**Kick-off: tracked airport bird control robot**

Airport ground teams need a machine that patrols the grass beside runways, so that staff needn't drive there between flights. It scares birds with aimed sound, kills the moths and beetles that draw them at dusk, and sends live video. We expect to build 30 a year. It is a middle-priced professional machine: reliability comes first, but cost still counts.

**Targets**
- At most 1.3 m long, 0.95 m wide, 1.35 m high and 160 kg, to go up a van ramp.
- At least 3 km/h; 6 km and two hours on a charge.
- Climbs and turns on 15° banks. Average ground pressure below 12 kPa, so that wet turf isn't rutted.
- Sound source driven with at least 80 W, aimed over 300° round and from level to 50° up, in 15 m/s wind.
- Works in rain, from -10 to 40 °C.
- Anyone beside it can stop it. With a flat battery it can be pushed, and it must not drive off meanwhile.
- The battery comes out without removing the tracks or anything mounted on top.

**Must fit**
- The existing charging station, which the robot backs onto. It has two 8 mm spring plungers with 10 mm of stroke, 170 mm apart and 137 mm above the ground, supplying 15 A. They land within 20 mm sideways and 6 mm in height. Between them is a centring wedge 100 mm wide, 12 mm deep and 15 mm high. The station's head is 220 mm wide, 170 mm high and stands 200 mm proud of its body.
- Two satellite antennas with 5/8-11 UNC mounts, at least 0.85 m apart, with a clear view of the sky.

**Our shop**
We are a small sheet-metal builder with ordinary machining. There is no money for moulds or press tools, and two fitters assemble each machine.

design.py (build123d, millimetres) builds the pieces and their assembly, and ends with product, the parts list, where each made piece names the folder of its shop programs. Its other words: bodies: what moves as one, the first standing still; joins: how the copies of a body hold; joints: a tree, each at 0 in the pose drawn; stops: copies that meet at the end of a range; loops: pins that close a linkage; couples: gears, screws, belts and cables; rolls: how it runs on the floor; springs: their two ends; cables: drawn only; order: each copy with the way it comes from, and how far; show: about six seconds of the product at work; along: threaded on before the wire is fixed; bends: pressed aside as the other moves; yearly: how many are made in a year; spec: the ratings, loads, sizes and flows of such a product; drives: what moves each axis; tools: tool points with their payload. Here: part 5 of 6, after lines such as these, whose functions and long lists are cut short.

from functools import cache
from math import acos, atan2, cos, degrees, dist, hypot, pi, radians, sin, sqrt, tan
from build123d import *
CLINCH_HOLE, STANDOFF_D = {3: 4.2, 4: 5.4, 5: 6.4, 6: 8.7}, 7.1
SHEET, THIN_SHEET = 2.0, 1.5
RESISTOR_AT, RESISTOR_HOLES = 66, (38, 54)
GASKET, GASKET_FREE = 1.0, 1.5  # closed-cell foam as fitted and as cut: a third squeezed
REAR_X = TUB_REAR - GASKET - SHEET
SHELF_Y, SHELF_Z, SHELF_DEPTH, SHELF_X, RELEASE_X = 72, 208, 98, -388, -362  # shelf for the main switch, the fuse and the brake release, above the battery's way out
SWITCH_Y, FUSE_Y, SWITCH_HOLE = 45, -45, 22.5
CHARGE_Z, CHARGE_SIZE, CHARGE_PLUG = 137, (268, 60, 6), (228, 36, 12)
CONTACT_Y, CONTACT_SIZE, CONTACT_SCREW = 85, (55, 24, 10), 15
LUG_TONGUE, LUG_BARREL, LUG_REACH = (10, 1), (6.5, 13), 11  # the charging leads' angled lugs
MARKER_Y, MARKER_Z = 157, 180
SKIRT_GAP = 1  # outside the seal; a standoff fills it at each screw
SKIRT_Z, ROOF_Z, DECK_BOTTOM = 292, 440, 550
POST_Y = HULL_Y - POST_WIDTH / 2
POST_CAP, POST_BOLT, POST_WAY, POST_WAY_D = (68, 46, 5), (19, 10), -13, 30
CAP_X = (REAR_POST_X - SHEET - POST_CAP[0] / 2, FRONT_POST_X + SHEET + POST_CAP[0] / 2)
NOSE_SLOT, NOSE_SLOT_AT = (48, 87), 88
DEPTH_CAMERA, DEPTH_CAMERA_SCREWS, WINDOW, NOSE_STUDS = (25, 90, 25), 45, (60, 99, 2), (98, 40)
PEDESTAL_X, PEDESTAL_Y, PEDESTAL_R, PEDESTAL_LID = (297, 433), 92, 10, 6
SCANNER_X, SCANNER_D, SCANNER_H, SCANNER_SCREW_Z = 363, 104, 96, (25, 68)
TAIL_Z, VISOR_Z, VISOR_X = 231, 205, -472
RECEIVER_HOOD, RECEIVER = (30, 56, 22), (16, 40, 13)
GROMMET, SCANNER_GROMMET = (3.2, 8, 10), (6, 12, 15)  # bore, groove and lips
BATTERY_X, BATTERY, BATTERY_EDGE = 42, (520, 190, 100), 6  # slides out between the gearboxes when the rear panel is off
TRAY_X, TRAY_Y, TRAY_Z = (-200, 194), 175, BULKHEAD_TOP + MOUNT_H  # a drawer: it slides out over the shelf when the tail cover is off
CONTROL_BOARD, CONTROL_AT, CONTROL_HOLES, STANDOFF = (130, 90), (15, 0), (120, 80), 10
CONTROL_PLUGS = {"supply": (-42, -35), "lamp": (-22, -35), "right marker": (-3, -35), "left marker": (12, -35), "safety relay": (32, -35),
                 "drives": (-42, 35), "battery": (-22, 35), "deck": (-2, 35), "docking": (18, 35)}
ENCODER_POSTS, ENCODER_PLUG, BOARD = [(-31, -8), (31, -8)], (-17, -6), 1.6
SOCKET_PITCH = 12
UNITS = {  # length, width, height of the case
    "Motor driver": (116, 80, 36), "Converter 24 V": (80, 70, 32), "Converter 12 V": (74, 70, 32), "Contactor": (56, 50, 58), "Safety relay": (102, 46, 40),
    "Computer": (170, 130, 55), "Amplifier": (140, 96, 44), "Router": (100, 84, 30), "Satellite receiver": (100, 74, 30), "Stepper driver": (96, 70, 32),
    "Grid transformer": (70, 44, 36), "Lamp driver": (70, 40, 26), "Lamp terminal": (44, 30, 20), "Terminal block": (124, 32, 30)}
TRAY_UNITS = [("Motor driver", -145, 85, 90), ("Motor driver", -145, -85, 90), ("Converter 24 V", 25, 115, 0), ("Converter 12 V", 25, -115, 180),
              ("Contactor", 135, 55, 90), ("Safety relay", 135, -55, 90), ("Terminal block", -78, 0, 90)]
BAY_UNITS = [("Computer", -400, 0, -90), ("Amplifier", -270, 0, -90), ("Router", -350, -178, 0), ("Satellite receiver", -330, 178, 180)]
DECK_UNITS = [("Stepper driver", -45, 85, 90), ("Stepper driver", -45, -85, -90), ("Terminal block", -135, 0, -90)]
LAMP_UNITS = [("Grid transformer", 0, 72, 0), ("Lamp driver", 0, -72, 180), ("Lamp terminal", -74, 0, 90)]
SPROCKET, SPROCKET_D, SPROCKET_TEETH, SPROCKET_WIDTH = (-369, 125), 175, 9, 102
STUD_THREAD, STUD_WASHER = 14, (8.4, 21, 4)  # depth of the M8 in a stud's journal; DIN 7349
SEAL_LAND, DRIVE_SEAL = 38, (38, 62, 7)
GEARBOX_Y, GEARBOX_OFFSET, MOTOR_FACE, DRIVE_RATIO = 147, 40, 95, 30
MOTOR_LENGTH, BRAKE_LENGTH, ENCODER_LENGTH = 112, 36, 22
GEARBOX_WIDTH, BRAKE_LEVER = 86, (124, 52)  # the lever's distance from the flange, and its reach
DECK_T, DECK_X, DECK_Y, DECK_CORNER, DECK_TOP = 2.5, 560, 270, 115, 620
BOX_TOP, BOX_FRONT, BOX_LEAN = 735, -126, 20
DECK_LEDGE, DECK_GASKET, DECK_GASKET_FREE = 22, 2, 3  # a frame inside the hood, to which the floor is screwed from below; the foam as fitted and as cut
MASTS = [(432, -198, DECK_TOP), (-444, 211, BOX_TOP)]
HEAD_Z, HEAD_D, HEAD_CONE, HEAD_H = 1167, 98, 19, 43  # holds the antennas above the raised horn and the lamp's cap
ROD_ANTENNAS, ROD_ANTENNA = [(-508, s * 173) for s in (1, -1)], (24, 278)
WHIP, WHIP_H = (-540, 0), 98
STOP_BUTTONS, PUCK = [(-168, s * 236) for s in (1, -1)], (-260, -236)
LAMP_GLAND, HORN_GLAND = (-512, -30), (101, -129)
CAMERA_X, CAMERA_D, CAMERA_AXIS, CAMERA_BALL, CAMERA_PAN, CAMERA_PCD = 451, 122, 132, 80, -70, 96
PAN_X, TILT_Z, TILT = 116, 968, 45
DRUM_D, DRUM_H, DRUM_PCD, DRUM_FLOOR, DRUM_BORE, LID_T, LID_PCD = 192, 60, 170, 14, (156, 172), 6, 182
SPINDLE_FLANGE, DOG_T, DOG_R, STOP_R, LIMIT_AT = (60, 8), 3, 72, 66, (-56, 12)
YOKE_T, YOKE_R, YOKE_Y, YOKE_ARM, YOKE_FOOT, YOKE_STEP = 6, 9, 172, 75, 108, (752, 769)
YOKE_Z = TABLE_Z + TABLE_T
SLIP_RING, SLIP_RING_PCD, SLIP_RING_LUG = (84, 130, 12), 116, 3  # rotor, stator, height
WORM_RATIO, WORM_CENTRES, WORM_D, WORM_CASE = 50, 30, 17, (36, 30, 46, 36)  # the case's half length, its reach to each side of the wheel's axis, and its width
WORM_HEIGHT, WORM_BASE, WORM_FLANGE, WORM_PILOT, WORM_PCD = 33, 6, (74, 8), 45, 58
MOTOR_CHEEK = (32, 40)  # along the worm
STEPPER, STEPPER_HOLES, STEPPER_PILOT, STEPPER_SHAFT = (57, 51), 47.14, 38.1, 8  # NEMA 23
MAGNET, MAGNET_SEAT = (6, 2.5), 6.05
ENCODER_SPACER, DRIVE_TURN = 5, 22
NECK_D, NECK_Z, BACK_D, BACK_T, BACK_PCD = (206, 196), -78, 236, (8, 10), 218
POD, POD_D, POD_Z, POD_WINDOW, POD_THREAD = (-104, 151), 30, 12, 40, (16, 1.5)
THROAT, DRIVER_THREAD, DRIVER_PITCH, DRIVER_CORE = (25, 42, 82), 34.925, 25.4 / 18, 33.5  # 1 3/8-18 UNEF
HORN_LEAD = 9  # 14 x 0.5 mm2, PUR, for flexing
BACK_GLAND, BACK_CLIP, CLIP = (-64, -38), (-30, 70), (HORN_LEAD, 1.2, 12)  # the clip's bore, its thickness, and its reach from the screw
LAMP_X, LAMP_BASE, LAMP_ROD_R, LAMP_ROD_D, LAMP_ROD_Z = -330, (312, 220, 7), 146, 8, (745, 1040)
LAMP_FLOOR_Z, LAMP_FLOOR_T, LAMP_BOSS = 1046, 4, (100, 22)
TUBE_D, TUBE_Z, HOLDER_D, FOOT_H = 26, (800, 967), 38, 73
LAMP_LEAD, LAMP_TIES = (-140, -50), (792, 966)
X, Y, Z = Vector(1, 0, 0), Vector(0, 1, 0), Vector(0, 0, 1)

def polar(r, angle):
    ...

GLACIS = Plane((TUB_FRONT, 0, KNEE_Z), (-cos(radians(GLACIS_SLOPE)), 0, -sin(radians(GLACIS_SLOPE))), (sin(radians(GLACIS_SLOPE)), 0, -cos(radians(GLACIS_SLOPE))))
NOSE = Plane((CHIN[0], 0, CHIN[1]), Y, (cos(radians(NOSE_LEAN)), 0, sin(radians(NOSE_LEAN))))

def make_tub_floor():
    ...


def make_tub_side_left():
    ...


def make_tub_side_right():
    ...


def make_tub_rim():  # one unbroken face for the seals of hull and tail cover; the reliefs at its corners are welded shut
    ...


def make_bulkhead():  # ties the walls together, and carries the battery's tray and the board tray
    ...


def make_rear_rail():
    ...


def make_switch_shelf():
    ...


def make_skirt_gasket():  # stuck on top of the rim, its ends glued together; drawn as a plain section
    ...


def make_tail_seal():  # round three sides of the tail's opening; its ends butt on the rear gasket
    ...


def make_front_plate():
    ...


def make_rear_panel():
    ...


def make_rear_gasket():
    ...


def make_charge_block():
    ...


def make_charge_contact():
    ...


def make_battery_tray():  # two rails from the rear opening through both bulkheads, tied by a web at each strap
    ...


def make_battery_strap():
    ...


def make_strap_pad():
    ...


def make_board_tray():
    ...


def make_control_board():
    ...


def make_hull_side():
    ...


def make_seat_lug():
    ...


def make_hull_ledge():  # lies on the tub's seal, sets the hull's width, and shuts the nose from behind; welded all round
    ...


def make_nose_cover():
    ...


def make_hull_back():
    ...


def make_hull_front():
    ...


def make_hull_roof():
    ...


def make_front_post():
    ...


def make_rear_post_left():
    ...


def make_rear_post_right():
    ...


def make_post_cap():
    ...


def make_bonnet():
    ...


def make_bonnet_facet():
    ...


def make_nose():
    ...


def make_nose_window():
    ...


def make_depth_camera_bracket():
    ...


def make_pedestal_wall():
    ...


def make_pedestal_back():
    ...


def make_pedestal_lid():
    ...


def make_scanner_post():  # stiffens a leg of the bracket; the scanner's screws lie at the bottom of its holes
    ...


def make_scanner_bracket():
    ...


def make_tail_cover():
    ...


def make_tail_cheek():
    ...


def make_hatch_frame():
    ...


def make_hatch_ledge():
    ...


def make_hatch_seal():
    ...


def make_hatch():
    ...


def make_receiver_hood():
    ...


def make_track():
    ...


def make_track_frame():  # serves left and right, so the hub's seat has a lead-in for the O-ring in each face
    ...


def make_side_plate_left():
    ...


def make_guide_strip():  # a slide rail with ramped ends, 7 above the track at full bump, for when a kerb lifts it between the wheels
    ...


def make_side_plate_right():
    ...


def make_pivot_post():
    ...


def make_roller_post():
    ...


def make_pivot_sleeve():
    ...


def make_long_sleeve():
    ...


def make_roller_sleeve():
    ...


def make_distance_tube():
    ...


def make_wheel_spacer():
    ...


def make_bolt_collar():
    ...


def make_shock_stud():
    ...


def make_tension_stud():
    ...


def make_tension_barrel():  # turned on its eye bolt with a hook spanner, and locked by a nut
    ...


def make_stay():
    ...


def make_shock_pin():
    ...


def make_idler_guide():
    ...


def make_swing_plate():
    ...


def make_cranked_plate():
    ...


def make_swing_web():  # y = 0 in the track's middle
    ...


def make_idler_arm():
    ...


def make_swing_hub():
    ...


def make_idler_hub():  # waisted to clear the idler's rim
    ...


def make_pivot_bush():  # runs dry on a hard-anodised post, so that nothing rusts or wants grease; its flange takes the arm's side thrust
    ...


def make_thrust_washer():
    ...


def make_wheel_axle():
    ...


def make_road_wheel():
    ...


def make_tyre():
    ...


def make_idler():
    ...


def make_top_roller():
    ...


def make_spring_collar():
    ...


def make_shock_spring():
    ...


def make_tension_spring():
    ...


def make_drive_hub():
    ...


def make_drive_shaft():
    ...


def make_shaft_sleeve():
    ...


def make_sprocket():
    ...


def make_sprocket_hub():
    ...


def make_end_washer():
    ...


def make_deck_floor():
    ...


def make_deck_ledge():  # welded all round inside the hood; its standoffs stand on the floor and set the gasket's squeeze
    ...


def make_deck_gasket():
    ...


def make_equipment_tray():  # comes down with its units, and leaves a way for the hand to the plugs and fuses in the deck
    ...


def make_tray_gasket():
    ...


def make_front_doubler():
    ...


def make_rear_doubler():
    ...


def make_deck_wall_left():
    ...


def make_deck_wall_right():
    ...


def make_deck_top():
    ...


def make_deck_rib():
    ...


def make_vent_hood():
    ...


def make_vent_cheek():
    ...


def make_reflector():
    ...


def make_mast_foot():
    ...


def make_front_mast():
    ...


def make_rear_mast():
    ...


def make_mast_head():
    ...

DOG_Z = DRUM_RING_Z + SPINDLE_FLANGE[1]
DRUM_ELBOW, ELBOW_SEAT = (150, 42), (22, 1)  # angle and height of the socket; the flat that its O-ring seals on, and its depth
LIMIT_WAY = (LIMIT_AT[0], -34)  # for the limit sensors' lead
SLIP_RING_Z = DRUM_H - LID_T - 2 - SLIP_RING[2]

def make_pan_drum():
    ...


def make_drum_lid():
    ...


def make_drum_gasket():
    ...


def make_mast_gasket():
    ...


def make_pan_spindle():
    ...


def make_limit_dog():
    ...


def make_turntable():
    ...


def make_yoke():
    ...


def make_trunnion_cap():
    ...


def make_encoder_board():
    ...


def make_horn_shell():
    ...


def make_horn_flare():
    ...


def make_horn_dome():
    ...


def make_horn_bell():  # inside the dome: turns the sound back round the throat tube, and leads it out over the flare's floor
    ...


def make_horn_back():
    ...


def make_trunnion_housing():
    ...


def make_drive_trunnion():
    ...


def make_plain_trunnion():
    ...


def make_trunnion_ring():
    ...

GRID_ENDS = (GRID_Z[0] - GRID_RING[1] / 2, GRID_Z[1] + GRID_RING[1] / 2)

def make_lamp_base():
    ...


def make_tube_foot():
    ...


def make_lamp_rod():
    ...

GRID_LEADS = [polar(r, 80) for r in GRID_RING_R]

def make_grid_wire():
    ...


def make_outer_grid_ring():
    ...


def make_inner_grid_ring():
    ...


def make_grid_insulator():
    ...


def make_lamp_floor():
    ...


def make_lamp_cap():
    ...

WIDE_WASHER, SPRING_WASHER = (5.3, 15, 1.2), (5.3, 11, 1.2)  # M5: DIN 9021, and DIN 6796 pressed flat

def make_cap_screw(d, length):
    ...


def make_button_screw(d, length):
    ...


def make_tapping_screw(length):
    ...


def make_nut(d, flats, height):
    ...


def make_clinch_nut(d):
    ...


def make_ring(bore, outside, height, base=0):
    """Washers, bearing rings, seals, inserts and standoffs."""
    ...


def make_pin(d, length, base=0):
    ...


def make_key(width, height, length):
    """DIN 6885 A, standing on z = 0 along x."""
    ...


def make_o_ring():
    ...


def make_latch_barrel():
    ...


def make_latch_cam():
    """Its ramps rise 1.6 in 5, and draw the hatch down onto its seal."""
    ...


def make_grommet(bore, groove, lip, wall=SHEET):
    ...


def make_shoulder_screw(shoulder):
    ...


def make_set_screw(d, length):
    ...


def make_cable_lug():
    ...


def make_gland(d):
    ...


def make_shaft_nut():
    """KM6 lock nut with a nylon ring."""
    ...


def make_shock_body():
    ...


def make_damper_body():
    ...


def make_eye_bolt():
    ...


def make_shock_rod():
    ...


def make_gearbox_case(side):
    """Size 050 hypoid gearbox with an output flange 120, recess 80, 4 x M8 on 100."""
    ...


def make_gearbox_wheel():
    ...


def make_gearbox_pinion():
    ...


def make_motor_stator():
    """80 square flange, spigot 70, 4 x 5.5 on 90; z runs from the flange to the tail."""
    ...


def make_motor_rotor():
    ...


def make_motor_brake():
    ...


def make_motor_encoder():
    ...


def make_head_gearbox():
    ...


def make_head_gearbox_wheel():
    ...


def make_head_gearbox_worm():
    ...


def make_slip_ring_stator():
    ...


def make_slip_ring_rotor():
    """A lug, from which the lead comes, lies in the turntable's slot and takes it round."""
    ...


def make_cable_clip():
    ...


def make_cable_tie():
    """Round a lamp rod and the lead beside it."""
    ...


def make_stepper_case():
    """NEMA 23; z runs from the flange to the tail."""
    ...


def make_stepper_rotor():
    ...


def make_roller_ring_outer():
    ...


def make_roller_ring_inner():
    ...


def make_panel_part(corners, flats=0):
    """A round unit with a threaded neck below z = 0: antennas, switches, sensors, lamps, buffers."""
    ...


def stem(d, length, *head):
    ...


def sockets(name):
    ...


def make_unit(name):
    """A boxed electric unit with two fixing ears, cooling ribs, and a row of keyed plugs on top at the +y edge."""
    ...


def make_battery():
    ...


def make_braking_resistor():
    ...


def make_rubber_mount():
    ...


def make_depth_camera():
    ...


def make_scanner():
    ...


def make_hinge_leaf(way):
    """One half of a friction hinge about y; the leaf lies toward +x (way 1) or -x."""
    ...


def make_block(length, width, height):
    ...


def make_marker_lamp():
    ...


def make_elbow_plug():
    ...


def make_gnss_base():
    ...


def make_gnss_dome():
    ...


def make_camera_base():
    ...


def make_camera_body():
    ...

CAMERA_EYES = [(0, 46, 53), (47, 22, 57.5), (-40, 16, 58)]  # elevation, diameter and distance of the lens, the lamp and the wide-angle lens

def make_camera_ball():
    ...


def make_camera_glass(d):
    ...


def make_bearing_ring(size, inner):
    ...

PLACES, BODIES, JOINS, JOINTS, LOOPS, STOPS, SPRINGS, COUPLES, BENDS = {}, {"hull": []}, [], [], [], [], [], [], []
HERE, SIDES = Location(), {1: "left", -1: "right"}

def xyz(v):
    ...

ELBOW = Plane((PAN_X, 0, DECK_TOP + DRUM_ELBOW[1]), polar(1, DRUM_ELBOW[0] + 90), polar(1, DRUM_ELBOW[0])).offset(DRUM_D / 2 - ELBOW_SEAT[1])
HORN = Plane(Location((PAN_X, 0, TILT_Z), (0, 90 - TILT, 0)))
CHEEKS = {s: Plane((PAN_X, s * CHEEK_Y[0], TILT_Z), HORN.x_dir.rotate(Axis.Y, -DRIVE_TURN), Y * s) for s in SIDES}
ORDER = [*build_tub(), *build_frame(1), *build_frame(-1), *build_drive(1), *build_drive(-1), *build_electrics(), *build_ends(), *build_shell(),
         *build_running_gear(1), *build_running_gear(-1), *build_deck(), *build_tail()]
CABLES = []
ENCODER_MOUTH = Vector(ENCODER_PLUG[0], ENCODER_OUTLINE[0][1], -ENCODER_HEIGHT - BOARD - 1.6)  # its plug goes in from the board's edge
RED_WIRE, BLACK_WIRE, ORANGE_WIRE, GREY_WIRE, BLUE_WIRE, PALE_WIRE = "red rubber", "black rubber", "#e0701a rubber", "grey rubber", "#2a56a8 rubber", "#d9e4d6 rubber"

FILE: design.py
def run(d, corners, body="hull", bend=3.5):
    """Points of a cable along straight runs, with bends of so many diameters."""
    corners = [Vector(c) for c in corners]
    ways = [(b - a).normalized() for a, b in zip(corners, corners[1:])]
    points = [(corners[0], ways[0])]
    for p, a, b in zip(corners[1:], ways, ways[1:]):
        r, half = bend * d, radians(a.get_angle(b)) / 2
        points += [(p - a * r * tan(half), a), (p + (b - a).normalized() * (r / cos(half) - r), (a + b).normalized()), (p + b * r * tan(half), b)]
    points.append((corners[-1], ways[-1]))
    return [[body, xyz(p), xyz(way)] for p, way in points]


def cable(d, finish, *corners, body="hull"):
    CABLES.append({"d": d, "finish": finish, "through": run(d, corners, body)})


def plugs(table, z, x=0):
    """For each unit, the tops of its plugs."""
    return [[(Location((x + u, v, z), (0, 0, turn)) * Pos((k - (sockets(name) - 1) / 2) * SOCKET_PITCH, UNITS[name][1] / 2 - 9, UNITS[name][2])).position for k in range(sockets(name))]
            for name, u, v, turn in table]


def at_height(point, z):
    return Vector(*tuple(point)[:2], z)

def over(a, b, z):
    """Up from a, across at that height, and down to b."""
    return a, at_height(a, z), at_height(b, z), b


def riser(a, post, low, high, b):
    """From the tub up through a post into the deck."""
    return a, at_height(a, low), at_height(post, low), at_height(post, high), at_height(b, high), b


def post_way(k, s, angle):
    return Vector(CAP_X[k] + POST_WAY, s * POST_Y) + Vector(*polar(8, angle))


def wire_tub():
    left, right, rail_24, rail_12, contactor, relay, block = plugs(TRAY_UNITS, TRAY_Z + DECK_T)
    board = {name: Vector(CONTROL_AT[0] + x, CONTROL_AT[1] + y, TRAY_Z + STANDOFF + BOARD) for name, (x, y) in CONTROL_PLUGS.items()}
    drivers, pack, neck = {1: left, -1: right[::-1]}, lambda y, z: Vector(BATTERY_X - BATTERY[0] / 2 - 10, y, z), SHELF_Z - 14
    cable(8, RED_WIRE, pack(-54, 150), (-285, -54, 150), (-330, FUSE_Y, neck), (SHELF_X + 11, FUSE_Y, neck))
    cable(8, RED_WIRE, (SHELF_X, FUSE_Y + 11, neck), (SHELF_X, SWITCH_Y - 11, neck))
    cable(8, RED_WIRE, (SHELF_X + 11, SWITCH_Y, neck), (-280, SWITCH_Y, neck), (-235, 24, 270), (-235, 24, 345), at_height(block[6], 345), block[6])
    cable(8, BLACK_WIRE, pack(-76, 150), (-260, -76, 150), (-260, -76, 215), (-222, -24, 280), (-222, -24, 335), at_height(block[2], 335), block[2])
    cable(8, RED_WIRE, *over(block[5], contactor[0], 365))
    cable(4, BLUE_WIRE, pack(65, 158), (-246, 65, 158), (-246, 65, 205), (-210, 8, 240), (-210, 8, 322), (-130, 6, 322), (-50, 6, 322), at_height(board["battery"], 322), board["battery"])
    cable(4, "yellow rubber", (RELEASE_X + 11, 0, neck), (-275, 0, neck), (-242, -13, 250), (-242, -13, 372), at_height(relay[7], 372), relay[7])
    for s, side in SIDES.items():
        driver, y, z = drivers[s], s * GEARBOX_Y, SPROCKET[1] + GEARBOX_OFFSET
        face = SPROCKET[0] + MOTOR_FACE
        lug = Vector(REAR_X + CHARGE_PLUG[2] + LUG_BARREL[1], s * CONTACT_Y, CHARGE_Z - LUG_REACH)
        bight = [(-385, -60, 104), (-315, -60, 104), (-315, 76, 104)] if s > 0 else [(-365, 60, lug.Z), (-320, -20, lug.Z)]  # lets the rear panel be laid down before it is unplugged
        cable(5, RED_WIRE if s > 0 else BLACK_WIRE, lug, lug + X * 25, *bight, pack(65 + 11 * s, lug.Z) - X * 30, pack(65 + 11 * s, lug.Z))
        cable(6, RED_WIRE, *over(contactor[1 if s < 0 else 2], driver[1], 384 - 6 * s))
        cable(6, BLACK_WIRE, *over(block[4 + 4 * s], driver[0], 326))
        cable(8, ORANGE_WIRE, (face + 80, y, z + 45), (-242, y, z + 45), (-242, y, 340), at_height(driver[8], 340), driver[8])
        cable(4, BLACK_WIRE, (face + MOTOR_LENGTH + 18, y - s * 8, z + 42), (face + MOTOR_LENGTH + 18, s * 112, z + 42), (-216, s * 112, z + 42), (-216, s * 112, 322), at_height(driver[6], 322), driver[6])
        cable(5, GREY_WIRE, (face + MOTOR_LENGTH + BRAKE_LENGTH + 10, y - s * 8, z + 36), (face + MOTOR_LENGTH + BRAKE_LENGTH + 10, s * 97, z + 36), (-222, s * 97, z + 36), (-222, s * 97, 322), at_height(driver[5], 322), driver[5])
        cable(4, BLACK_WIRE, (face + BRAKE_LEVER[0], y, z - 46), (-180, y, z - 46), (-215, s * 196, z - 46), (-215, s * 196, 230), (-280, s * 130, 230), (-315, s * 5, neck), (RELEASE_X + 10, s * 5, neck))  # Bowden cable
        cable(4, GREY_WIRE, *over(relay[4 + s], driver[3], 405 + 3 * s))
        cable(3, BLACK_WIRE, (REAR_X + 10, s * MARKER_Y, MARKER_Z), (REAR_X + 20.7, s * MARKER_Y, MARKER_Z), (REAR_X + 20.7, s * MARKER_Y, 215), (-380, s * 170, 235), (-262, s * 170, 300), (-205, s * 160, 354 + 2 * s),
              (-70, s * 100, 354 + 2 * s), at_height(board[f"{side} marker"], 354 + 2 * s), board[f"{side} marker"])
    cable(4, BLUE_WIRE, *over(board["drives"], left[2], 336))
    cable(4, BLUE_WIRE, *over(left[4], drivers[-1][2], 414))
    resistor = GLACIS.from_local_coords((RESISTOR_AT, 45 * GLACIS.y_dir.Y, -12))
    cable(5, GREY_WIRE, resistor, resistor + Y * 70, (230, 115, 215), (200, 115, 346), at_height(left[7], 346), left[7])
    cable(6, BLACK_WIRE, *over(block[7], rail_24[0], 317))
    cable(6, BLACK_WIRE, *over(block[1], rail_12[4], 317))
    cable(6, GREY_WIRE, rail_24[5], at_height(rail_24[5], 337), (75, relay[4].Y, 337), at_height(relay[4], 337), relay[4])
    cable(4, GREY_WIRE, relay[2], at_height(relay[2], 345), (155, -30, 345), (155, 45, 345), at_height(contactor[3], 345), contactor[3])
    cable(4, GREY_WIRE, *over(relay[1], board["safety relay"], 322))
    cable(5, BLACK_WIRE, *over(rail_12[3], board["supply"], 326))
    eye = Vector(REAR_X + RECEIVER[0] - RECEIVER_HOOD[0] + 2, 0, VISOR_Z + RECEIVER_HOOD[2] / 2 + 2)
    cable(3, BLACK_WIRE, eye, (-420, 0, eye.Z), (-385, -22, eye.Z), (-335, -22, eye.Z), (-255, -4, 290), (-215, -4, 342), (-110, -4, 354), (-40, 5, 348), at_height(board["docking"], 348), board["docking"])
    return relay[6], rail_12[1], relay[0], board


def wire_deck(switched_24, rail_12, relay, board):
    # Each lead to the equipment tray has a service loop of 250 in the rear box, which is not drawn
    computer, amplifier, router, receiver = plugs(BAY_UNITS, DECK_BOTTOM - GASKET)
    tilt, pan, block = plugs(DECK_UNITS, DECK_BOTTOM + DECK_T)
    side_of, block = lambda plug: plug + Vector(7, 0, -3), block[::-1]
    cable(7, BLACK_WIRE, *riser(switched_24, post_way(0, 1, 270), 397, 640, block[8]))
    cable(5, "yellow rubber", *riser(relay, post_way(0, 1, 60), 420, 650, (*STOP_BUTTONS[0], BOX_TOP - 20)))
    cable(5, "yellow rubber", *[(x, y - s * 11, BOX_TOP - 16) for s, (x, y) in zip(SIDES, STOP_BUTTONS)])  # puts the two buttons in series
    cable(6, BLACK_WIRE, *riser(rail_12, post_way(0, -1, 210), 390, 644, computer[12]))
    cable(4, BLUE_WIRE, *riser(board["deck"], post_way(0, -1, 90), 426, 650, computer[10]))
    cable(5, BLACK_WIRE, *over(block[7], amplifier[1], 622))
    cable(4, GREY_WIRE, *over(amplifier[6], block[3], 618))
    cable(4, GREY_WIRE, *over(computer[6], amplifier[7], 630))
    cable(5, BLACK_WIRE, *over(block[6], tilt[2], 606))
    cable(5, BLACK_WIRE, *over(block[1], pan[1], 606))
    cable(6, GREY_WIRE, *over(tilt[0], block[5], 608))
    cable(4, BLUE_WIRE, computer[8], at_height(computer[8], 640), (-170, -62, 640), (-105, -85, 604), at_height(pan[3], 604), pan[3])
    cable(4, BLUE_WIRE, *over(pan[0], tilt[1], 601))
    cable(5, GREY_WIRE, computer[11], at_height(computer[11], 630), (-385, -100, 630), at_height(router[5], 630), router[5])
    cable(5, GREY_WIRE, *over(computer[0], receiver[0], 630))
    cable(4, BLACK_WIRE, *over((*PUCK, BOX_TOP - 13), computer[9], 664))
    for s, plug in ((1, router[1]), (-1, router[0])):
        cable(4, BLACK_WIRE, *over((*ROD_ANTENNAS[s < 0], BOX_TOP - 13), plug, 668 + 8 * s))
    cable(3, BLACK_WIRE, *over((*WHIP, BOX_TOP - 11), router[2], 680))
    (x, y, _), (u, v, _), antenna = *MASTS, HEAD_Z + HEAD_H + 17
    cable(4, BLACK_WIRE, (u, v, antenna), (u, v, 650), at_height(receiver[6], 650), receiver[6])
    cable(4, BLACK_WIRE, (x, y, antenna), (x, y, 584), (340, 228, 584), (-210, 228, 584), (-250, 215, 615), at_height(receiver[2], 615), receiver[2])
    cable(7, GREY_WIRE, (CAMERA_X, 0, DECK_TOP), (CAMERA_X, 0, 572), (320, 158, 572), (-110, 158, 572), (-200, 140, 652), at_height(computer[2], 652), computer[2])
    post = post_way(1, 1, 0)
    cable(6, GREY_WIRE, (SCANNER_X, 0, ROOF_Z + DECK_T + 4), (SCANNER_X, 0, 325), (230, 150, 345), at_height(post, 345), at_height(post, 584), (60, 168, 584), (-110, 168, 584), (-200, 152, 664), at_height(computer[1], 664), computer[1])
    lens, post = NOSE.from_local_coords((0, NOSE_SLOT_AT + 38, -SHEET - WINDOW[2] - 1 - DEPTH_CAMERA[2])), post_way(1, -1, 0)
    cable(4, BLACK_WIRE, lens, lens - NOSE.z_dir * 12, (428, -8, 335), (385, -30, 335), (230, -150, 345), at_height(post, 345), at_height(post, 575), (60, -160, 575), (-110, -160, 575), (-200, -130, 674), at_height(computer[7], 674), computer[7])
    # Pan drive
    motor = Vector(PAN_X + MOTOR_CHEEK[1] + STEPPER[1] - 12, WORM_CENTRES - STEPPER[0] / 2 - 6, DECK_TOP - WORM_HEIGHT)
    encoder = Vector(PAN_X, 0, DECK_TOP) + ENCODER_MOUTH
    cable(5, ORANGE_WIRE, side_of(pan[4]), at_height((motor.X, pan[4].Y), side_of(pan[4]).Z), motor)
    cable(3, GREY_WIRE, side_of(pan[2]), side_of(pan[2]) + X * 40, encoder - Y * 40, encoder)
    sensor = lambda y: Vector(PAN_X + LIMIT_AT[0], y, DECK_TOP + DRUM_FLOOR + 14)
    way = sensor(LIMIT_WAY[1])
    cable(3, BLACK_WIRE, sensor(-LIMIT_AT[1] - 4), way, at_height(way, 592), (way.X, pan[6].Y, 592), side_of(pan[6]) + X * 40, side_of(pan[6]))
    cable(3, BLACK_WIRE, sensor(LIMIT_AT[1] - 4), sensor(4 - LIMIT_AT[1]))
    # The horn's lead, as far as the slip ring
    end, start = ELBOW.from_local_coords((24, 0, 15)), side_of(block[0])
    cable(HORN_LEAD, PALE_WIRE, start, start + X * 36, (start.X + 36, -175, 592), (HORN_GLAND[0] - 60, HORN_GLAND[1] - 10, 577), (*HORN_GLAND, 577), (*HORN_GLAND, 690),
          (-20, -200, 626), (-62, -110, 628), end + ELBOW.x_dir * 40, end)
    cable(HORN_LEAD, PALE_WIRE, ELBOW.offset(-9).origin, ELBOW.offset(ELBOW_SEAT[1] + (SLIP_RING[1] - DRUM_D) / 2).origin)
    return riser(board["lamp"], post_way(0, -1, 330), 416, 700, LAMP_GLAND)[:-1]


def wire_horn():
    body, horn = "horn tilt", lambda *p: HORN.from_local_coords(p)
    ring_z, (x, y), z = DECK_TOP + SLIP_RING_Z + 6, (BACK_CLIP[0], BACK_CLIP[1] + CLIP[2]), NECK_Z - sum(BACK_T) - CLIP[0] / 2 - CLIP[1]
    bow = [((3, -48, 800), (-2, -7, 7)), ((-38, -60, 862), (-5, 7, 5)), ((-53, 22, 876), (-1, 10, 1))]  # 350 long between gland and clip, which lie 195 to 306 apart as the horn tilts
    CABLES.append({"d": HORN_LEAD, "finish": PALE_WIRE, "through": [
        *run(HORN_LEAD, [(PAN_X + SPINDLE_FLANGE[0] / 2 - SLIP_RING_LUG, 0, ring_z), (PAN_X, 0, ring_z), (PAN_X, 0, YOKE_Z + YOKE_T + 28)], "horn pan", 3)[1:],
        *[["horn pan", [PAN_X + u, v, w], xyz(Vector(way).normalized())] for (u, v, w), way in bow],
        *run(HORN_LEAD, [horn(x + 6, y, z), horn(x - 30, y, z), horn(*POD, z), horn(*POD, POD_Z - 44)], body)]})
    inward = -Vector(*POD).normalized()

    def from_plug(u, v):
        start = Vector(*POD) + inward * u + inward.cross(Z) * v
        return [horn(*tuple(start)[:2], POD_Z + 11), horn(*tuple(start)[:2], POD_WINDOW - u), horn(*tuple(start + inward * (32 - 2 * u))[:2], POD_WINDOW - u)]

    encoder = CHEEKS[1].from_local_coords(ENCODER_MOUTH)
    motor = CHEEKS[1].from_local_coords((MOTOR_CHEEK[1] + STEPPER[1] - 12, WORM_CENTRES, -WORM_HEIGHT - STEPPER[0] / 2 - 6))
    cable(3, GREY_WIRE, *from_plug(-2, 2), horn(-70, 54, 16), encoder - CHEEKS[1].y_dir * 16, encoder, body=body)
    cable(4, ORANGE_WIRE, *from_plug(2, -2), horn(-72, 90, -20), horn(-52, 55, -70), horn(76, 22, -70), motor - Y * 22, motor, body=body)
    cable(3, RED_WIRE, *from_plug(-2, -2), horn(-88, 80, -8), horn(-76, 0, -25), horn(-49, 0, -25), body=body)
    cable(3, BLACK_WIRE, *from_plug(2, 2), horn(-84, 92, -18), horn(-74, 20, -55), horn(*BACK_GLAND, -55), horn(*BACK_GLAND, -132), horn(POD[0], -POD[1] + 30, -112), horn(POD[0], -POD[1], -90),
          horn(POD[0], -POD[1], POD_Z - 62), body=body)


def wire_lamp(feed):
    grid, driver, terminal = plugs(LAMP_UNITS, LAMP_FLOOR_Z + LAMP_FLOOR_T + 8, LAMP_X)
    lead, tied, low = Vector(LAMP_X + LAMP_LEAD[0], LAMP_LEAD[1]), Vector(LAMP_X - LAMP_ROD_R - LAMP_ROD_D / 2 - 2.5, 0), 690
    cable(4, BLACK_WIRE, *feed[:3], at_height(feed[3], low), (*LAMP_GLAND, low), (*LAMP_GLAND, 774), at_height(tied, 772), at_height(tied, 995), at_height(lead, 990),
          at_height(lead, 1064), (LAMP_X - 112, -30, 1064), (LAMP_X - 112, -12, 1104), at_height(terminal[1], 1104), terminal[1])
    cable(3, BLACK_WIRE, *over(terminal[0], driver[4], 1100))
    cable(3, ORANGE_WIRE, *over(terminal[2], grid[0], 1110))
    cable(3, BLACK_WIRE, driver[2], at_height(driver[2], 1100), (LAMP_X, -34, 1100), (LAMP_X, -30, 1058), (LAMP_X, 0, 1058), (LAMP_X, 0, LAMP_FLOOR_Z - LAMP_BOSS[1] + 11))
    for plug, (x, y), z in zip(grid[3:], GRID_LEADS, (1122, 1110)):
        cable(2.5, RED_WIRE, *over(plug, (LAMP_X + x, y, GRID_ENDS[1]), z))


# Supply rails
#   48 V 60 A: battery, main fuse, main switch, terminal block; from there the contactor, then both motor drivers (20 A each, 45 A peak), and both converters.
#              The charging contacts go by 4 mm2 leads to the battery's fused charge socket (15 A), which is dead until the dock is found, and the braking resistor to the left driver's chopper.
#   24 V 15 A: first converter; through the safety relay to the contactor coil, the drivers' brake supply, and up the left rear post to the deck's terminal block, amplifier and stepper drivers.
#   12 V 10 A: second converter; control board, and up the right rear post to the computer, which feeds camera, scanner, router, receiver and weather sensor.
#    5 V 1 A:  control board, for its controller and the docking receiver; the computer's USB for the depth camera; the stepper drivers for the encoder boards.
#    4 kV 10 mA: grid transformer in the lamp's cap, one pole to each pair of rings.
# Drivers and inputs
#   Track motor, brake and encoder: their side's motor driver, by an orange, a black and a grey cable. The drivers hang on the control board's CAN, as does the battery.
#   Pan stepper, its encoder board and the two limit sensors: right stepper driver.
#   Tilt stepper and its encoder board: left stepper driver; horn driver and microphone: amplifier. All by the pale lead, 14 x 0.5 mm2 for 2.8 and 3.5 A, from the deck's terminal block
#              through the drum's elbow plug, the slip ring and the hollow turntable to the horn's plug.
#   Camera, scanner, depth camera, weather sensor: computer. Mast antennas: satellite receiver. Rod and whip antennas: router.
#   Lamp and grid: two switched outputs of the control board, by the black four-core lead to the terminal in the lamp's cap; from there one pair (J2.1, J2.2)
#              goes to the lamp driver, and the other (J2.4, J2.3, behind the safety relay) to the grid transformer. Marker lamps and docking receiver: control board.
#   Stop buttons, their contacts in series: yellow cable to the safety relay, which drops the contactor, the drivers' enable, the brakes, and the 24 V of steppers and horn.
#              Two more of its contacts, in series, carry the grid transformer's 12 V; the control board reads that line back.
#   Without power, the knob under the hatch lifts both brakes by Bowden cables, and the robot can be pushed. Its two NC contacts lie in series with the stop
#              buttons', by a second yellow cable: while it is pulled, the safety relay stays open and the robot cannot drive.
wire_lamp(wire_deck(*wire_tub()))
wire_horn()


if __name__ == "__main__":
    assembly = Compound(children=[
        *[place * make_tub_floor() for place in PLACES["Tub floor"]],  # Tub floor
        *[place * make_tub_side_left() for place in PLACES["Tub side left"]],  # Tub side left
        *[place * make_tub_side_right() for place in PLACES["Tub side right"]],  # Tub side right
        *[place * make_tub_rim() for place in PLACES["Tub rim"]],  # Tub rim
        *[place * make_bulkhead() for place in PLACES["Bulkhead"]],  # Bulkhead
        *[place * make_rear_rail() for place in PLACES["Rear rail"]],  # Rear rail
        *[place * make_switch_shelf() for place in PLACES["Switch shelf"]],  # Switch shelf
        *[place * make_battery_tray() for place in PLACES["Battery tray"]],  # Battery tray
        *[place * make_front_plate() for place in PLACES["Front plate"]],  # Front plate
        *[place * make_rear_panel() for place in PLACES["Rear panel"]],  # Rear panel
        *[place * make_rear_gasket() for place in PLACES["Rear gasket"]],  # Rear gasket
        *[place * make_charge_block() for place in PLACES["Charge block"]],  # Charge block
        *[place * make_charge_contact() for place in PLACES["Charge contact"]],  # Charge contact
        *[place * make_battery_strap() for place in PLACES["Battery strap"]],  # Battery strap
        *[place * make_strap_pad() for place in PLACES["Strap pad"]],  # Strap pad
        *[place * make_board_tray() for place in PLACES["Board tray"]],  # Board tray
        *[place * make_control_board() for place in PLACES["Control board"]],  # Control board
        *[place * make_hull_side() for place in PLACES["Hull side"]],  # Hull side
        *[place * make_seat_lug() for place in PLACES["Seat lug"]],  # Seat lug
        *[place * make_hull_ledge() for place in PLACES["Hull ledge"]],  # Hull ledge
        *[place * make_hull_back() for place in PLACES["Hull back"]],  # Hull back
        *[place * make_hull_front() for place in PLACES["Hull front"]],  # Hull front
        *[place * make_hull_roof() for place in PLACES["Hull roof"]],  # Hull roof
        *[place * make_front_post() for place in PLACES["Front post"]],  # Front post
        *[place * make_rear_post_left() for place in PLACES["Rear post left"]],  # Rear post left
        *[place * make_rear_post_right() for place in PLACES["Rear post right"]],  # Rear post right
        *[place * make_post_cap() for place in PLACES["Post cap"]],  # Post cap
        *[place * make_bonnet() for place in PLACES["Bonnet"]],  # Bonnet
        *[place * make_bonnet_facet() for place in PLACES["Bonnet facet"]],  # Bonnet facet
        *[place * make_nose() for place in PLACES["Nose"]],  # Nose
        *[place * make_nose_cover() for place in PLACES["Nose cover"]],  # Nose cover
        *[place * make_depth_camera_bracket() for place in PLACES["Depth camera bracket"]],  # Depth camera bracket
        *[place * make_pedestal_wall() for place in PLACES["Pedestal wall"]],  # Pedestal wall
        *[place * make_pedestal_back() for place in PLACES["Pedestal back"]],  # Pedestal back
        *[place * make_pedestal_lid() for place in PLACES["Pedestal lid"]],  # Pedestal lid
        *[place * make_nose_window() for place in PLACES["Nose window"]],  # Nose window
        *[place * make_scanner_bracket() for place in PLACES["Scanner bracket"]],  # Scanner bracket
        *[place * make_scanner_post() for place in PLACES["Scanner post"]],  # Scanner post
        *[place * make_tail_cover() for place in PLACES["Tail cover"]],  # Tail cover
        *[place * make_tail_cheek() for place in PLACES["Tail cheek"]],  # Tail cheek
        *[place * make_hatch_frame() for place in PLACES["Hatch frame"]],  # Hatch frame
        *[place * make_hatch_ledge() for place in PLACES["Hatch ledge"]],  # Hatch ledge
        *[place * make_hatch() for place in PLACES["Hatch"]],  # Hatch
        *[place * make_hatch_seal() for place in PLACES["Hatch seal"]],  # Hatch seal
        *[place * make_drum_gasket() for place in PLACES["Drum gasket"]],  # Drum gasket
        *[place * make_mast_gasket() for place in PLACES["Mast gasket"]],  # Mast gasket
        *[place * make_guide_strip() for place in PLACES["Guide strip"]],  # Guide strip
        *[place * make_receiver_hood() for place in PLACES["Receiver hood"]],  # Receiver hood
        *[place * make_track_frame() for place in PLACES["Track frame"]],  # Track frame
        *[place * make_side_plate_left() for place in PLACES["Side plate left"]],  # Side plate left
        *[place * make_side_plate_right() for place in PLACES["Side plate right"]],  # Side plate right
        *[place * make_pivot_post() for place in PLACES["Pivot post"]],  # Pivot post
        *[place * make_roller_post() for place in PLACES["Roller post"]],  # Roller post
        *[place * make_shock_stud() for place in PLACES["Shock stud"]],  # Shock stud
        *[place * make_tension_stud() for place in PLACES["Tension stud"]],  # Tension stud
        *[place * make_stay() for place in PLACES["Stay"]],  # Stay
        *[place * make_pivot_sleeve() for place in PLACES["Pivot sleeve"]],  # Pivot sleeve
        *[place * make_long_sleeve() for place in PLACES["Long sleeve"]],  # Long sleeve
        *[place * make_roller_sleeve() for place in PLACES["Roller sleeve"]],  # Roller sleeve
        *[place * make_distance_tube() for place in PLACES["Distance tube"]],  # Distance tube
        *[place * make_wheel_spacer() for place in PLACES["Wheel spacer"]],  # Wheel spacer
        *[place * make_bolt_collar() for place in PLACES["Bolt collar"]],  # Bolt collar
        *[place * make_shock_pin() for place in PLACES["Shock pin"]],  # Shock pin
        *[place * make_idler_guide() for place in PLACES["Idler guide"]],  # Idler guide
        *[place * make_swing_plate() for place in PLACES["Swing plate"]],  # Swing plate
        *[place * make_cranked_plate() for place in PLACES["Cranked plate"]],  # Cranked plate
        *[place * make_swing_web() for place in PLACES["Swing web"]],  # Swing web
        *[place * make_swing_hub() for place in PLACES["Swing hub"]],  # Swing hub
        *[place * make_idler_arm() for place in PLACES["Idler arm"]],  # Idler arm
        *[place * make_idler_hub() for place in PLACES["Idler hub"]],  # Idler hub
        *[place * make_pivot_bush() for place in PLACES["Pivot bush"]],  # Pivot bush
        *[place * make_thrust_washer() for place in PLACES["Thrust washer"]],  # Thrust washer
        *[place * make_wheel_axle() for place in PLACES["Wheel axle"]],  # Wheel axle
        *[place * make_road_wheel() for place in PLACES["Road wheel"]],  # Road wheel
        *[place * make_tyre() for place in PLACES["Tyre"]],  # Tyre
        *[place * make_idler() for place in PLACES["Idler"]],  # Idler
        *[place * make_top_roller() for place in PLACES["Top roller"]],  # Top roller
        *[place * make_spring_collar() for place in PLACES["Spring collar"]],  # Spring collar
        *[place * make_shock_spring() for place in PLACES["Shock spring"]],  # Shock spring
        *[place * make_tension_barrel() for place in PLACES["Tension barrel"]],  # Tension barrel
        *[place * make_tension_spring() for place in PLACES["Tension spring"]],  # Tension spring
        *[place * make_drive_hub() for place in PLACES["Drive hub"]],  # Drive hub
        *[place * make_drive_shaft() for place in PLACES["Drive shaft"]],  # Drive shaft
        *[place * make_shaft_sleeve() for place in PLACES["Shaft sleeve"]],  # Shaft sleeve
        *[place * make_sprocket() for place in PLACES["Sprocket"]],  # Sprocket
        *[place * make_sprocket_hub() for place in PLACES["Sprocket hub"]],  # Sprocket hub
        *[place * make_end_washer() for place in PLACES["End washer"]],  # End washer
        *[place * make_deck_floor() for place in PLACES["Deck floor"]],  # Deck floor
        *[place * make_deck_ledge() for place in PLACES["Deck ledge"]],  # Deck ledge
        *[place * make_deck_gasket() for place in PLACES["Deck gasket"]],  # Deck gasket
        *[place * make_equipment_tray() for place in PLACES["Equipment tray"]],  # Equipment tray
        *[place * make_tray_gasket() for place in PLACES["Tray gasket"]],  # Tray gasket
        *[place * make_front_doubler() for place in PLACES["Front doubler"]],  # Front doubler
        *[place * make_rear_doubler() for place in PLACES["Rear doubler"]],  # Rear doubler
        *[place * make_deck_wall_left() for place in PLACES["Deck wall left"]],  # Deck wall left
        *[place * make_deck_wall_right() for place in PLACES["Deck wall right"]],  # Deck wall right
        *[place * make_deck_top() for place in PLACES["Deck top"]],  # Deck top
        *[place * make_deck_rib() for place in PLACES["Deck rib"]],  # Deck rib
        *[place * make_vent_hood() for place in PLACES["Vent hood"]],  # Vent hood
        *[place * make_vent_cheek() for place in PLACES["Vent cheek"]],  # Vent cheek
        *[place * make_reflector() for place in PLACES["Reflector"]],  # Reflector
        *[place * make_mast_foot() for place in PLACES["Mast foot"]],  # Mast foot
        *[place * make_front_mast() for place in PLACES["Front mast"]],  # Front mast
        *[place * make_rear_mast() for place in PLACES["Rear mast"]],  # Rear mast
        *[place * make_mast_head() for place in PLACES["Mast head"]],  # Mast head
        *[place * make_pan_drum() for place in PLACES["Pan drum"]],  # Pan drum
        *[place * make_drum_lid() for place in PLACES["Drum lid"]],  # Drum lid
        *[place * make_pan_spindle() for place in PLACES["Pan spindle"]],  # Pan spindle
        *[place * make_limit_dog() for place in PLACES["Limit dog"]],  # Limit dog
        *[place * make_turntable() for place in PLACES["Turntable"]],  # Turntable
        *[place * make_yoke() for place in PLACES["Yoke"]],  # Yoke
        *[place * make_trunnion_cap() for place in PLACES["Trunnion cap"]],  # Trunnion cap
        *[place * make_encoder_board() for place in PLACES["Encoder board"]],  # Encoder board
        *[place * make_horn_shell() for place in PLACES["Horn shell"]],  # Horn shell
        *[place * make_horn_flare() for place in PLACES["Horn flare"]],  # Horn flare
        *[place * make_horn_dome() for place in PLACES["Horn dome"]],  # Horn dome
        *[place * make_horn_bell() for place in PLACES["Horn bell"]],  # Horn bell
        *[place * make_horn_back() for place in PLACES["Horn back"]],  # Horn back
        *[place * make_trunnion_housing() for place in PLACES["Trunnion housing"]],  # Trunnion housing
        *[place * make_drive_trunnion() for place in PLACES["Drive trunnion"]],  # Drive trunnion
        *[place * make_plain_trunnion() for place in PLACES["Plain trunnion"]],  # Plain trunnion
        *[place * make_trunnion_ring() for place in PLACES["Trunnion ring"]],  # Trunnion ring
        *[place * make_lamp_base() for place in PLACES["Lamp base"]],  # Lamp base
        *[place * make_tube_foot() for place in PLACES["Tube foot"]],  # Tube foot
        *[place * make_lamp_rod() for place in PLACES["Lamp rod"]],  # Lamp rod
        *[place * make_grid_wire() for place in PLACES["Grid wire"]],  # Grid wire
        *[place * make_outer_grid_ring() for place in PLACES["Outer grid ring"]],  # Outer grid ring
        *[place * make_inner_grid_ring() for place in PLACES["Inner grid ring"]],  # Inner grid ring
        *[place * make_grid_insulator() for place in PLACES["Grid insulator"]],  # Grid insulator
        *[place * make_lamp_floor() for place in PLACES["Lamp floor"]],  # Lamp floor
        *[place * make_lamp_cap() for place in PLACES["Lamp cap"]],  # Lamp cap
        *[place * make_unit("Amplifier") for place in PLACES["Amplifier"]],  # Amplifier
        *[place * make_gnss_base() for place in PLACES["Antenna base"]],  # Antenna base
        *[place * make_gnss_dome() for place in PLACES["Antenna dome"]],  # Antenna dome
        *[place * make_battery() for place in PLACES["Battery"]],  # Battery
        *[place * make_bearing_ring("6003", True) for place in PLACES["Bearing 6003 inner"]],  # Bearing 6003 inner
        *[place * make_bearing_ring("6003", False) for place in PLACES["Bearing 6003 outer"]],  # Bearing 6003 outer
        *[place * make_bearing_ring("6004", True) for place in PLACES["Bearing 6004 inner"]],  # Bearing 6004 inner
        *[place * make_bearing_ring("6004", False) for place in PLACES["Bearing 6004 outer"]],  # Bearing 6004 outer
        *[place * make_bearing_ring("6206", True) for place in PLACES["Bearing 6206 inner"]],  # Bearing 6206 inner
        *[place * make_bearing_ring("6206", False) for place in PLACES["Bearing 6206 outer"]],  # Bearing 6206 outer
        *[place * make_cap_screw(10, 25) for place in PLACES["Black screw M10x25"]],  # Black screw M10x25

        *[place * make_ring(3.2, 6, ENCODER_SPACER) for place in PLACES["Board spacer"]],  # Board spacer
        *[place * make_panel_part(stem(22, 20, (30, 0), (30, 5), (10, 5), (10, 21), (26, 24), (26, 33, -3))) for place in PLACES["Brake release"]],  # Brake release
        *[place * make_braking_resistor() for place in PLACES["Braking resistor"]],  # Braking resistor
        *[place * make_button_screw(3, 12) for place in PLACES["Button screw M3x12"]],  # Button screw M3x12
        *[place * make_button_screw(3, 16) for place in PLACES["Button screw M3x16"]],  # Button screw M3x16
        *[place * make_button_screw(3, 6) for place in PLACES["Button screw M3x6"]],  # Button screw M3x6
        *[place * make_button_screw(4, 10) for place in PLACES["Button screw M4x10"]],  # Button screw M4x10
        *[place * make_button_screw(4, 16) for place in PLACES["Button screw M4x16"]],  # Button screw M4x16
        *[place * make_button_screw(4, 8) for place in PLACES["Button screw M4x8"]],  # Button screw M4x8
        *[place * make_button_screw(5, 10) for place in PLACES["Button screw M5x10"]],  # Button screw M5x10
        *[place * make_button_screw(5, 12) for place in PLACES["Button screw M5x12"]],  # Button screw M5x12
        *[place * make_button_screw(5, 20) for place in PLACES["Button screw M5x20"]],  # Button screw M5x20
        *[place * make_button_screw(5, 8) for place in PLACES["Button screw M5x8"]],  # Button screw M5x8
        *[place * make_button_screw(6, 10) for place in PLACES["Button screw M6x10"]],  # Button screw M6x10
        *[place * make_button_screw(6, 12) for place in PLACES["Button screw M6x12"]],  # Button screw M6x12
        *[place * make_button_screw(6, 14) for place in PLACES["Button screw M6x14"]],  # Button screw M6x14
        *[place * make_button_screw(8, 25) for place in PLACES["Button screw M8x25"]],  # Button screw M8x25
        *[place * make_cable_clip() for place in PLACES["Cable clip"]],  # Cable clip
        *[place * make_cable_lug() for place in PLACES["Cable lug"]],  # Cable lug
        *[place * make_cable_tie() for place in PLACES["Cable tie"]],  # Cable tie
        *[place * make_camera_ball() for place in PLACES["Camera ball"]],  # Camera ball
        *[place * make_camera_base() for place in PLACES["Camera base"]],  # Camera base
        *[place * make_camera_body() for place in PLACES["Camera body"]],  # Camera body
        *[place * make_camera_glass(CAMERA_EYES[1][1]) for place in PLACES["Camera light"]],  # Camera light
        *[place * make_camera_glass(CAMERA_EYES[2][1]) for place in PLACES["Camera wide window"]],  # Camera wide window
        *[place * make_camera_glass(CAMERA_EYES[0][1]) for place in PLACES["Camera window"]],  # Camera window
        *[place * make_cap_screw(10, 16) for place in PLACES["Cap screw M10x16"]],  # Cap screw M10x16
        *[place * make_cap_screw(10, 25) for place in PLACES["Cap screw M10x25"]],  # Cap screw M10x25
        *[place * make_cap_screw(10, 35) for place in PLACES["Cap screw M10x35"]],  # Cap screw M10x35
        *[place * make_cap_screw(4, 12) for place in PLACES["Cap screw M4x12"]],  # Cap screw M4x12
        *[place * make_cap_screw(4, 25) for place in PLACES["Cap screw M4x25"]],  # Cap screw M4x25
        *[place * make_cap_screw(4, 50) for place in PLACES["Cap screw M4x50"]],  # Cap screw M4x50
        *[place * make_cap_screw(5, 12) for place in PLACES["Cap screw M5x12"]],  # Cap screw M5x12
        *[place * make_cap_screw(5, 20) for place in PLACES["Cap screw M5x20"]],  # Cap screw M5x20
        *[place * make_cap_screw(5, 50) for place in PLACES["Cap screw M5x50"]],  # Cap screw M5x50
        *[place * make_cap_screw(6, 14) for place in PLACES["Cap screw M6x14"]],  # Cap screw M6x14
        *[place * make_cap_screw(8, 16) for place in PLACES["Cap screw M8x16"]],  # Cap screw M8x16
        *[place * make_cap_screw(8, 20) for place in PLACES["Cap screw M8x20"]],  # Cap screw M8x20
        *[place * make_cap_screw(8, 25) for place in PLACES["Cap screw M8x25"]],  # Cap screw M8x25
        *[place * make_cap_screw(8, 30) for place in PLACES["Cap screw M8x30"]],  # Cap screw M8x30
        *[place * make_cap_screw(8, 55) for place in PLACES["Cap screw M8x55"]],  # Cap screw M8x55
        *[place * make_shoulder_screw(4) for place in PLACES["Cheek pin"]],  # Cheek pin
        *[place * make_clinch_nut(3) for place in PLACES["Clinch nut M3"]],  # Clinch nut M3
        *[place * make_clinch_nut(4) for place in PLACES["Clinch nut M4"]],  # Clinch nut M4
        *[place * make_clinch_nut(5) for place in PLACES["Clinch nut M5"]],  # Clinch nut M5
        *[place * make_clinch_nut(6) for place in PLACES["Clinch nut M6"]],  # Clinch nut M6
        *[place * make_pin(3, 10) for place in PLACES["Clinch stud"]],  # Clinch stud
        *[place * make_unit("Computer") for place in PLACES["Computer"]],  # Computer
        *[place * make_unit("Contactor") for place in PLACES["Contactor"]],  # Contactor
        *[place * make_unit("Converter 12 V") for place in PLACES["Converter 12 V"]],  # Converter 12 V
        *[place * make_unit("Converter 24 V") for place in PLACES["Converter 24 V"]],  # Converter 24 V
        *[place * make_damper_body() for place in PLACES["Damper body"]],  # Damper body
        *[place * make_shock_rod() for place in PLACES["Damper rod"]],  # Damper rod
        *[place * make_depth_camera() for place in PLACES["Depth camera"]],  # Depth camera
        *[place * make_block(RECEIVER[1], RECEIVER[2], RECEIVER[0]) for place in PLACES["Docking receiver"]],  # Docking receiver
        *[place * make_pin(5, 12) for place in PLACES["Dowel pin"]],  # Dowel pin
        *[place * make_panel_part(stem(12, 6, (17, 0), (17, 5, -2))) for place in PLACES["Drain valve"]],  # Drain valve
        *[place * make_motor_brake() for place in PLACES["Drive brake"]],  # Drive brake
        *[place * make_motor_encoder() for place in PLACES["Drive encoder"]],  # Drive encoder
        *[place * make_motor_rotor() for place in PLACES["Drive rotor"]],  # Drive rotor
        *[place * make_motor_stator() for place in PLACES["Drive stator"]],  # Drive stator
        *[place * make_elbow_plug() for place in PLACES["Elbow plug"]],  # Elbow plug
        *[place * make_pin(*MAGNET) for place in PLACES["Encoder magnet"]],  # Encoder magnet
        *[place * make_eye_bolt() for place in PLACES["Eye bolt"]],  # Eye bolt
        *[place * make_gearbox_case(1) for place in PLACES["Gearbox left"]],  # Gearbox left
        *[place * make_gearbox_case(-1) for place in PLACES["Gearbox right"]],  # Gearbox right
        *[place * make_gearbox_wheel() for place in PLACES["Gearbox wheel"]],  # Gearbox wheel
        *[place * make_gearbox_pinion() for place in PLACES["Gearbox pinion"]],  # Gearbox pinion
        *[place * make_gland(12) for place in PLACES["Gland M12"]],  # Gland M12
        *[place * make_gland(16) for place in PLACES["Gland M16"]],  # Gland M16
        *[place * make_unit("Grid transformer") for place in PLACES["Grid transformer"]],  # Grid transformer
        *[place * make_grommet(*GROMMET) for place in PLACES["Grommet"]],  # Grommet
        *[place * make_head_gearbox() for place in PLACES["Head gearbox"]],  # Head gearbox
        *[place * make_head_gearbox_wheel() for place in PLACES["Head gearbox wheel"]],  # Head gearbox wheel
        *[place * make_head_gearbox_worm() for place in PLACES["Head gearbox worm"]],  # Head gearbox worm
        *[place * make_hinge_leaf(-1) for place in PLACES["Hinge frame leaf"]],  # Hinge frame leaf
        *[place * make_hinge_leaf(1) for place in PLACES["Hinge hatch leaf"]],  # Hinge hatch leaf
        *[place * make_nut(10, 14, 3) for place in PLACES["Holder nut"]],  # Holder nut
        *[place * make_panel_part(stem(DRIVER_THREAD, 15, (50, 0), (98, 14), (98, 58, -6), (60, 64))) for place in PLACES["Horn driver"]],  # Horn driver
        *[place * make_panel_part(stem(16, 11, (20, 0), (20, 16, 1), (14, 18), (9, 62))) for place in PLACES["Horn microphone"]],  # Horn microphone
        *[place * make_panel_part(stem(16, 11, (21, 0), (21, 26, 1), (15, 28), (12, 44))) for place in PLACES["Horn plug"]],  # Horn plug
        *[place * make_o_ring() for place in PLACES["Hub O-ring"]],  # Hub O-ring
        *[place * make_ring(5, 6, 8, -8) for place in PLACES["Insert M5"]],  # Insert M5
        *[place * make_key(5, 5, 18) for place in PLACES["Key 5x5x18"]],  # Key 5x5x18
        *[place * make_key(6, 6, 45) for place in PLACES["Key 6x6x45"]],  # Key 6x6x45
        *[place * make_key(8, 7, 32) for place in PLACES["Key 8x7x32"]],  # Key 8x7x32
        *[place * make_unit("Lamp driver") for place in PLACES["Lamp driver"]],  # Lamp driver
        *[place * make_panel_part(stem(10, 11, (HOLDER_D, 0), (HOLDER_D, 28), (HOLDER_D - 4, 30), (HOLDER_D - 4, 48), (HOLDER_D, 49), (HOLDER_D, LAMP_FLOOR_Z - LAMP_BOSS[1] - TUBE_Z[1], 1))) for place in PLACES["Lamp holder"]],  # Lamp holder
        *[place * make_unit("Lamp terminal") for place in PLACES["Lamp terminal"]],  # Lamp terminal
        *[place * make_panel_part(((0, 0), (TUBE_D, 0), (TUBE_D, TUBE_Z[1] - TUBE_Z[0], -8), (0, TUBE_Z[1] - TUBE_Z[0]))) for place in PLACES["Lamp tube"]],  # Lamp tube
        *[place * make_latch_barrel() for place in PLACES["Latch barrel"]],  # Latch barrel
        *[place * make_latch_cam() for place in PLACES["Latch cam"]],  # Latch cam
        *[place * make_panel_part(stem(4, 8, (8, 0), (8, DOG_Z - DRUM_FLOOR - 1, 0.5))) for place in PLACES["Limit switch"]],  # Limit switch
        *[place * make_panel_part(stem(22, 20, (32, 0), (32, 6), (27, 6), (27, 28, 2))) for place in PLACES["Main fuse"]],  # Main fuse
        *[place * make_panel_part(stem(22, 20, (44, 0), (44, 14, 2), (22, 14), (22, 30, 2))) for place in PLACES["Main switch"]],  # Main switch
        *[place * make_marker_lamp() for place in PLACES["Marker lamp"]],  # Marker lamp
        *[place * make_unit("Motor driver") for place in PLACES["Motor driver"]],  # Motor driver
        *[place * make_nut(3, 5.5, 2.4) for place in PLACES["Nut M3"]],  # Nut M3
        *[place * make_panel_part(stem(4, 8, (10, 0), (10, 24, 1))) for place in PLACES["Pan buffer"]],  # Pan buffer
        *[place * make_nut(12, 15, 3) for place in PLACES["Panel nut M12"]],  # Panel nut M12
        *[place * make_nut(16, 19, 3) for place in PLACES["Panel nut M16"]],  # Panel nut M16
        *[place * make_nut(22, 27, 3) for place in PLACES["Panel nut M22"]],  # Panel nut M22
        *[place * make_panel_part(stem(12, 8, (17, 0), (17, 6.5, -2))) for place in PLACES["Pressure vent"]],  # Pressure vent
        *[place * make_panel_part(stem(16, 13, (21, 0), (21, 22), (ROD_ANTENNA[0], 22), (*ROD_ANTENNA, 2))) for place in PLACES["Rod antenna"]],  # Rod antenna
        *[place * make_roller_ring_inner() for place in PLACES["Roller ring inner"]],  # Roller ring inner
        *[place * make_roller_ring_outer() for place in PLACES["Roller ring outer"]],  # Roller ring outer
        *[place * make_unit("Router") for place in PLACES["Router"]],  # Router
        *[place * make_rubber_mount() for place in PLACES["Rubber mount"]],  # Rubber mount
        *[place * make_unit("Safety relay") for place in PLACES["Safety relay"]],  # Safety relay
        *[place * make_unit("Satellite receiver") for place in PLACES["Satellite receiver"]],  # Satellite receiver
        *[place * make_scanner() for place in PLACES["Scanner"]],  # Scanner
        *[place * make_grommet(*SCANNER_GROMMET, PEDESTAL_LID) for place in PLACES["Scanner grommet"]],  # Scanner grommet
        *[place * make_ring(5.2, 10, 1) for place in PLACES["Sealing washer"]],  # Sealing washer
        *[place * make_set_screw(8, 30) for place in PLACES["Set screw M8x30"]],  # Set screw M8x30
        *[place * make_shaft_nut() for place in PLACES["Shaft nut"]],  # Shaft nut
        *[place * make_ring(*DRIVE_SEAL) for place in PLACES["Shaft seal"]],  # Shaft seal
        *[place * make_shock_body() for place in PLACES["Shock body"]],  # Shock body
        *[place * make_shock_rod() for place in PLACES["Shock rod"]],  # Shock rod
        *[place * make_skirt_gasket() for place in PLACES["Skirt gasket"]],  # Skirt gasket
        *[place * make_slip_ring_rotor() for place in PLACES["Slip ring rotor"]],  # Slip ring rotor
        *[place * make_slip_ring_stator() for place in PLACES["Slip ring stator"]],  # Slip ring stator
        *[place * make_ring(*SPRING_WASHER) for place in PLACES["Spring washer M5"]],  # Spring washer M5
        *[place * make_ring(3, 4.2, STANDOFF) for place in PLACES["Standoff"]],  # Standoff
        *[place * make_ring(5, STANDOFF_D, SHEET + SKIRT_GAP) for place in PLACES["Standoff M5x3"]],  # Standoff M5x3
        *[place * make_ring(5, STANDOFF_D, SHEET + DECK_GASKET) for place in PLACES["Standoff M5x4"]],  # Standoff M5x4
        *[place * make_stepper_case() for place in PLACES["Stepper case"]],  # Stepper case
        *[place * make_unit("Stepper driver") for place in PLACES["Stepper driver"]],  # Stepper driver
        *[place * make_stepper_rotor() for place in PLACES["Stepper rotor"]],  # Stepper rotor
        *[place * make_panel_part(stem(22, 20, (35, 0), (35, 15, 1))) for place in PLACES["Stop button collar"]],  # Stop button collar
        *[place * make_panel_part(((0, 15), (38, 15), (40, 22), (40, 34, -3), (0, 35))) for place in PLACES["Stop button head"]],  # Stop button head
        *[place * make_tail_seal() for place in PLACES["Tail seal"]],  # Tail seal
        *[place * make_tapping_screw(13) for place in PLACES["Tapping screw 2.9x13"]],  # Tapping screw 2.9x13
        *[place * make_tapping_screw(16) for place in PLACES["Tapping screw 2.9x16"]],  # Tapping screw 2.9x16
        *[place * make_tapping_screw(9.5) for place in PLACES["Tapping screw 2.9x9.5"]],  # Tapping screw 2.9x9.5
        *[place * make_unit("Terminal block") for place in PLACES["Terminal block"]],  # Terminal block
        *[place * make_ring(*STUD_WASHER) for place in PLACES["Thick washer M8"]],  # Thick washer M8
        *[place * make_nut(12, 18, 6) for place in PLACES["Thin nut M12"]],  # Thin nut M12
        *[place * make_track() for place in PLACES["Track"]],  # Track
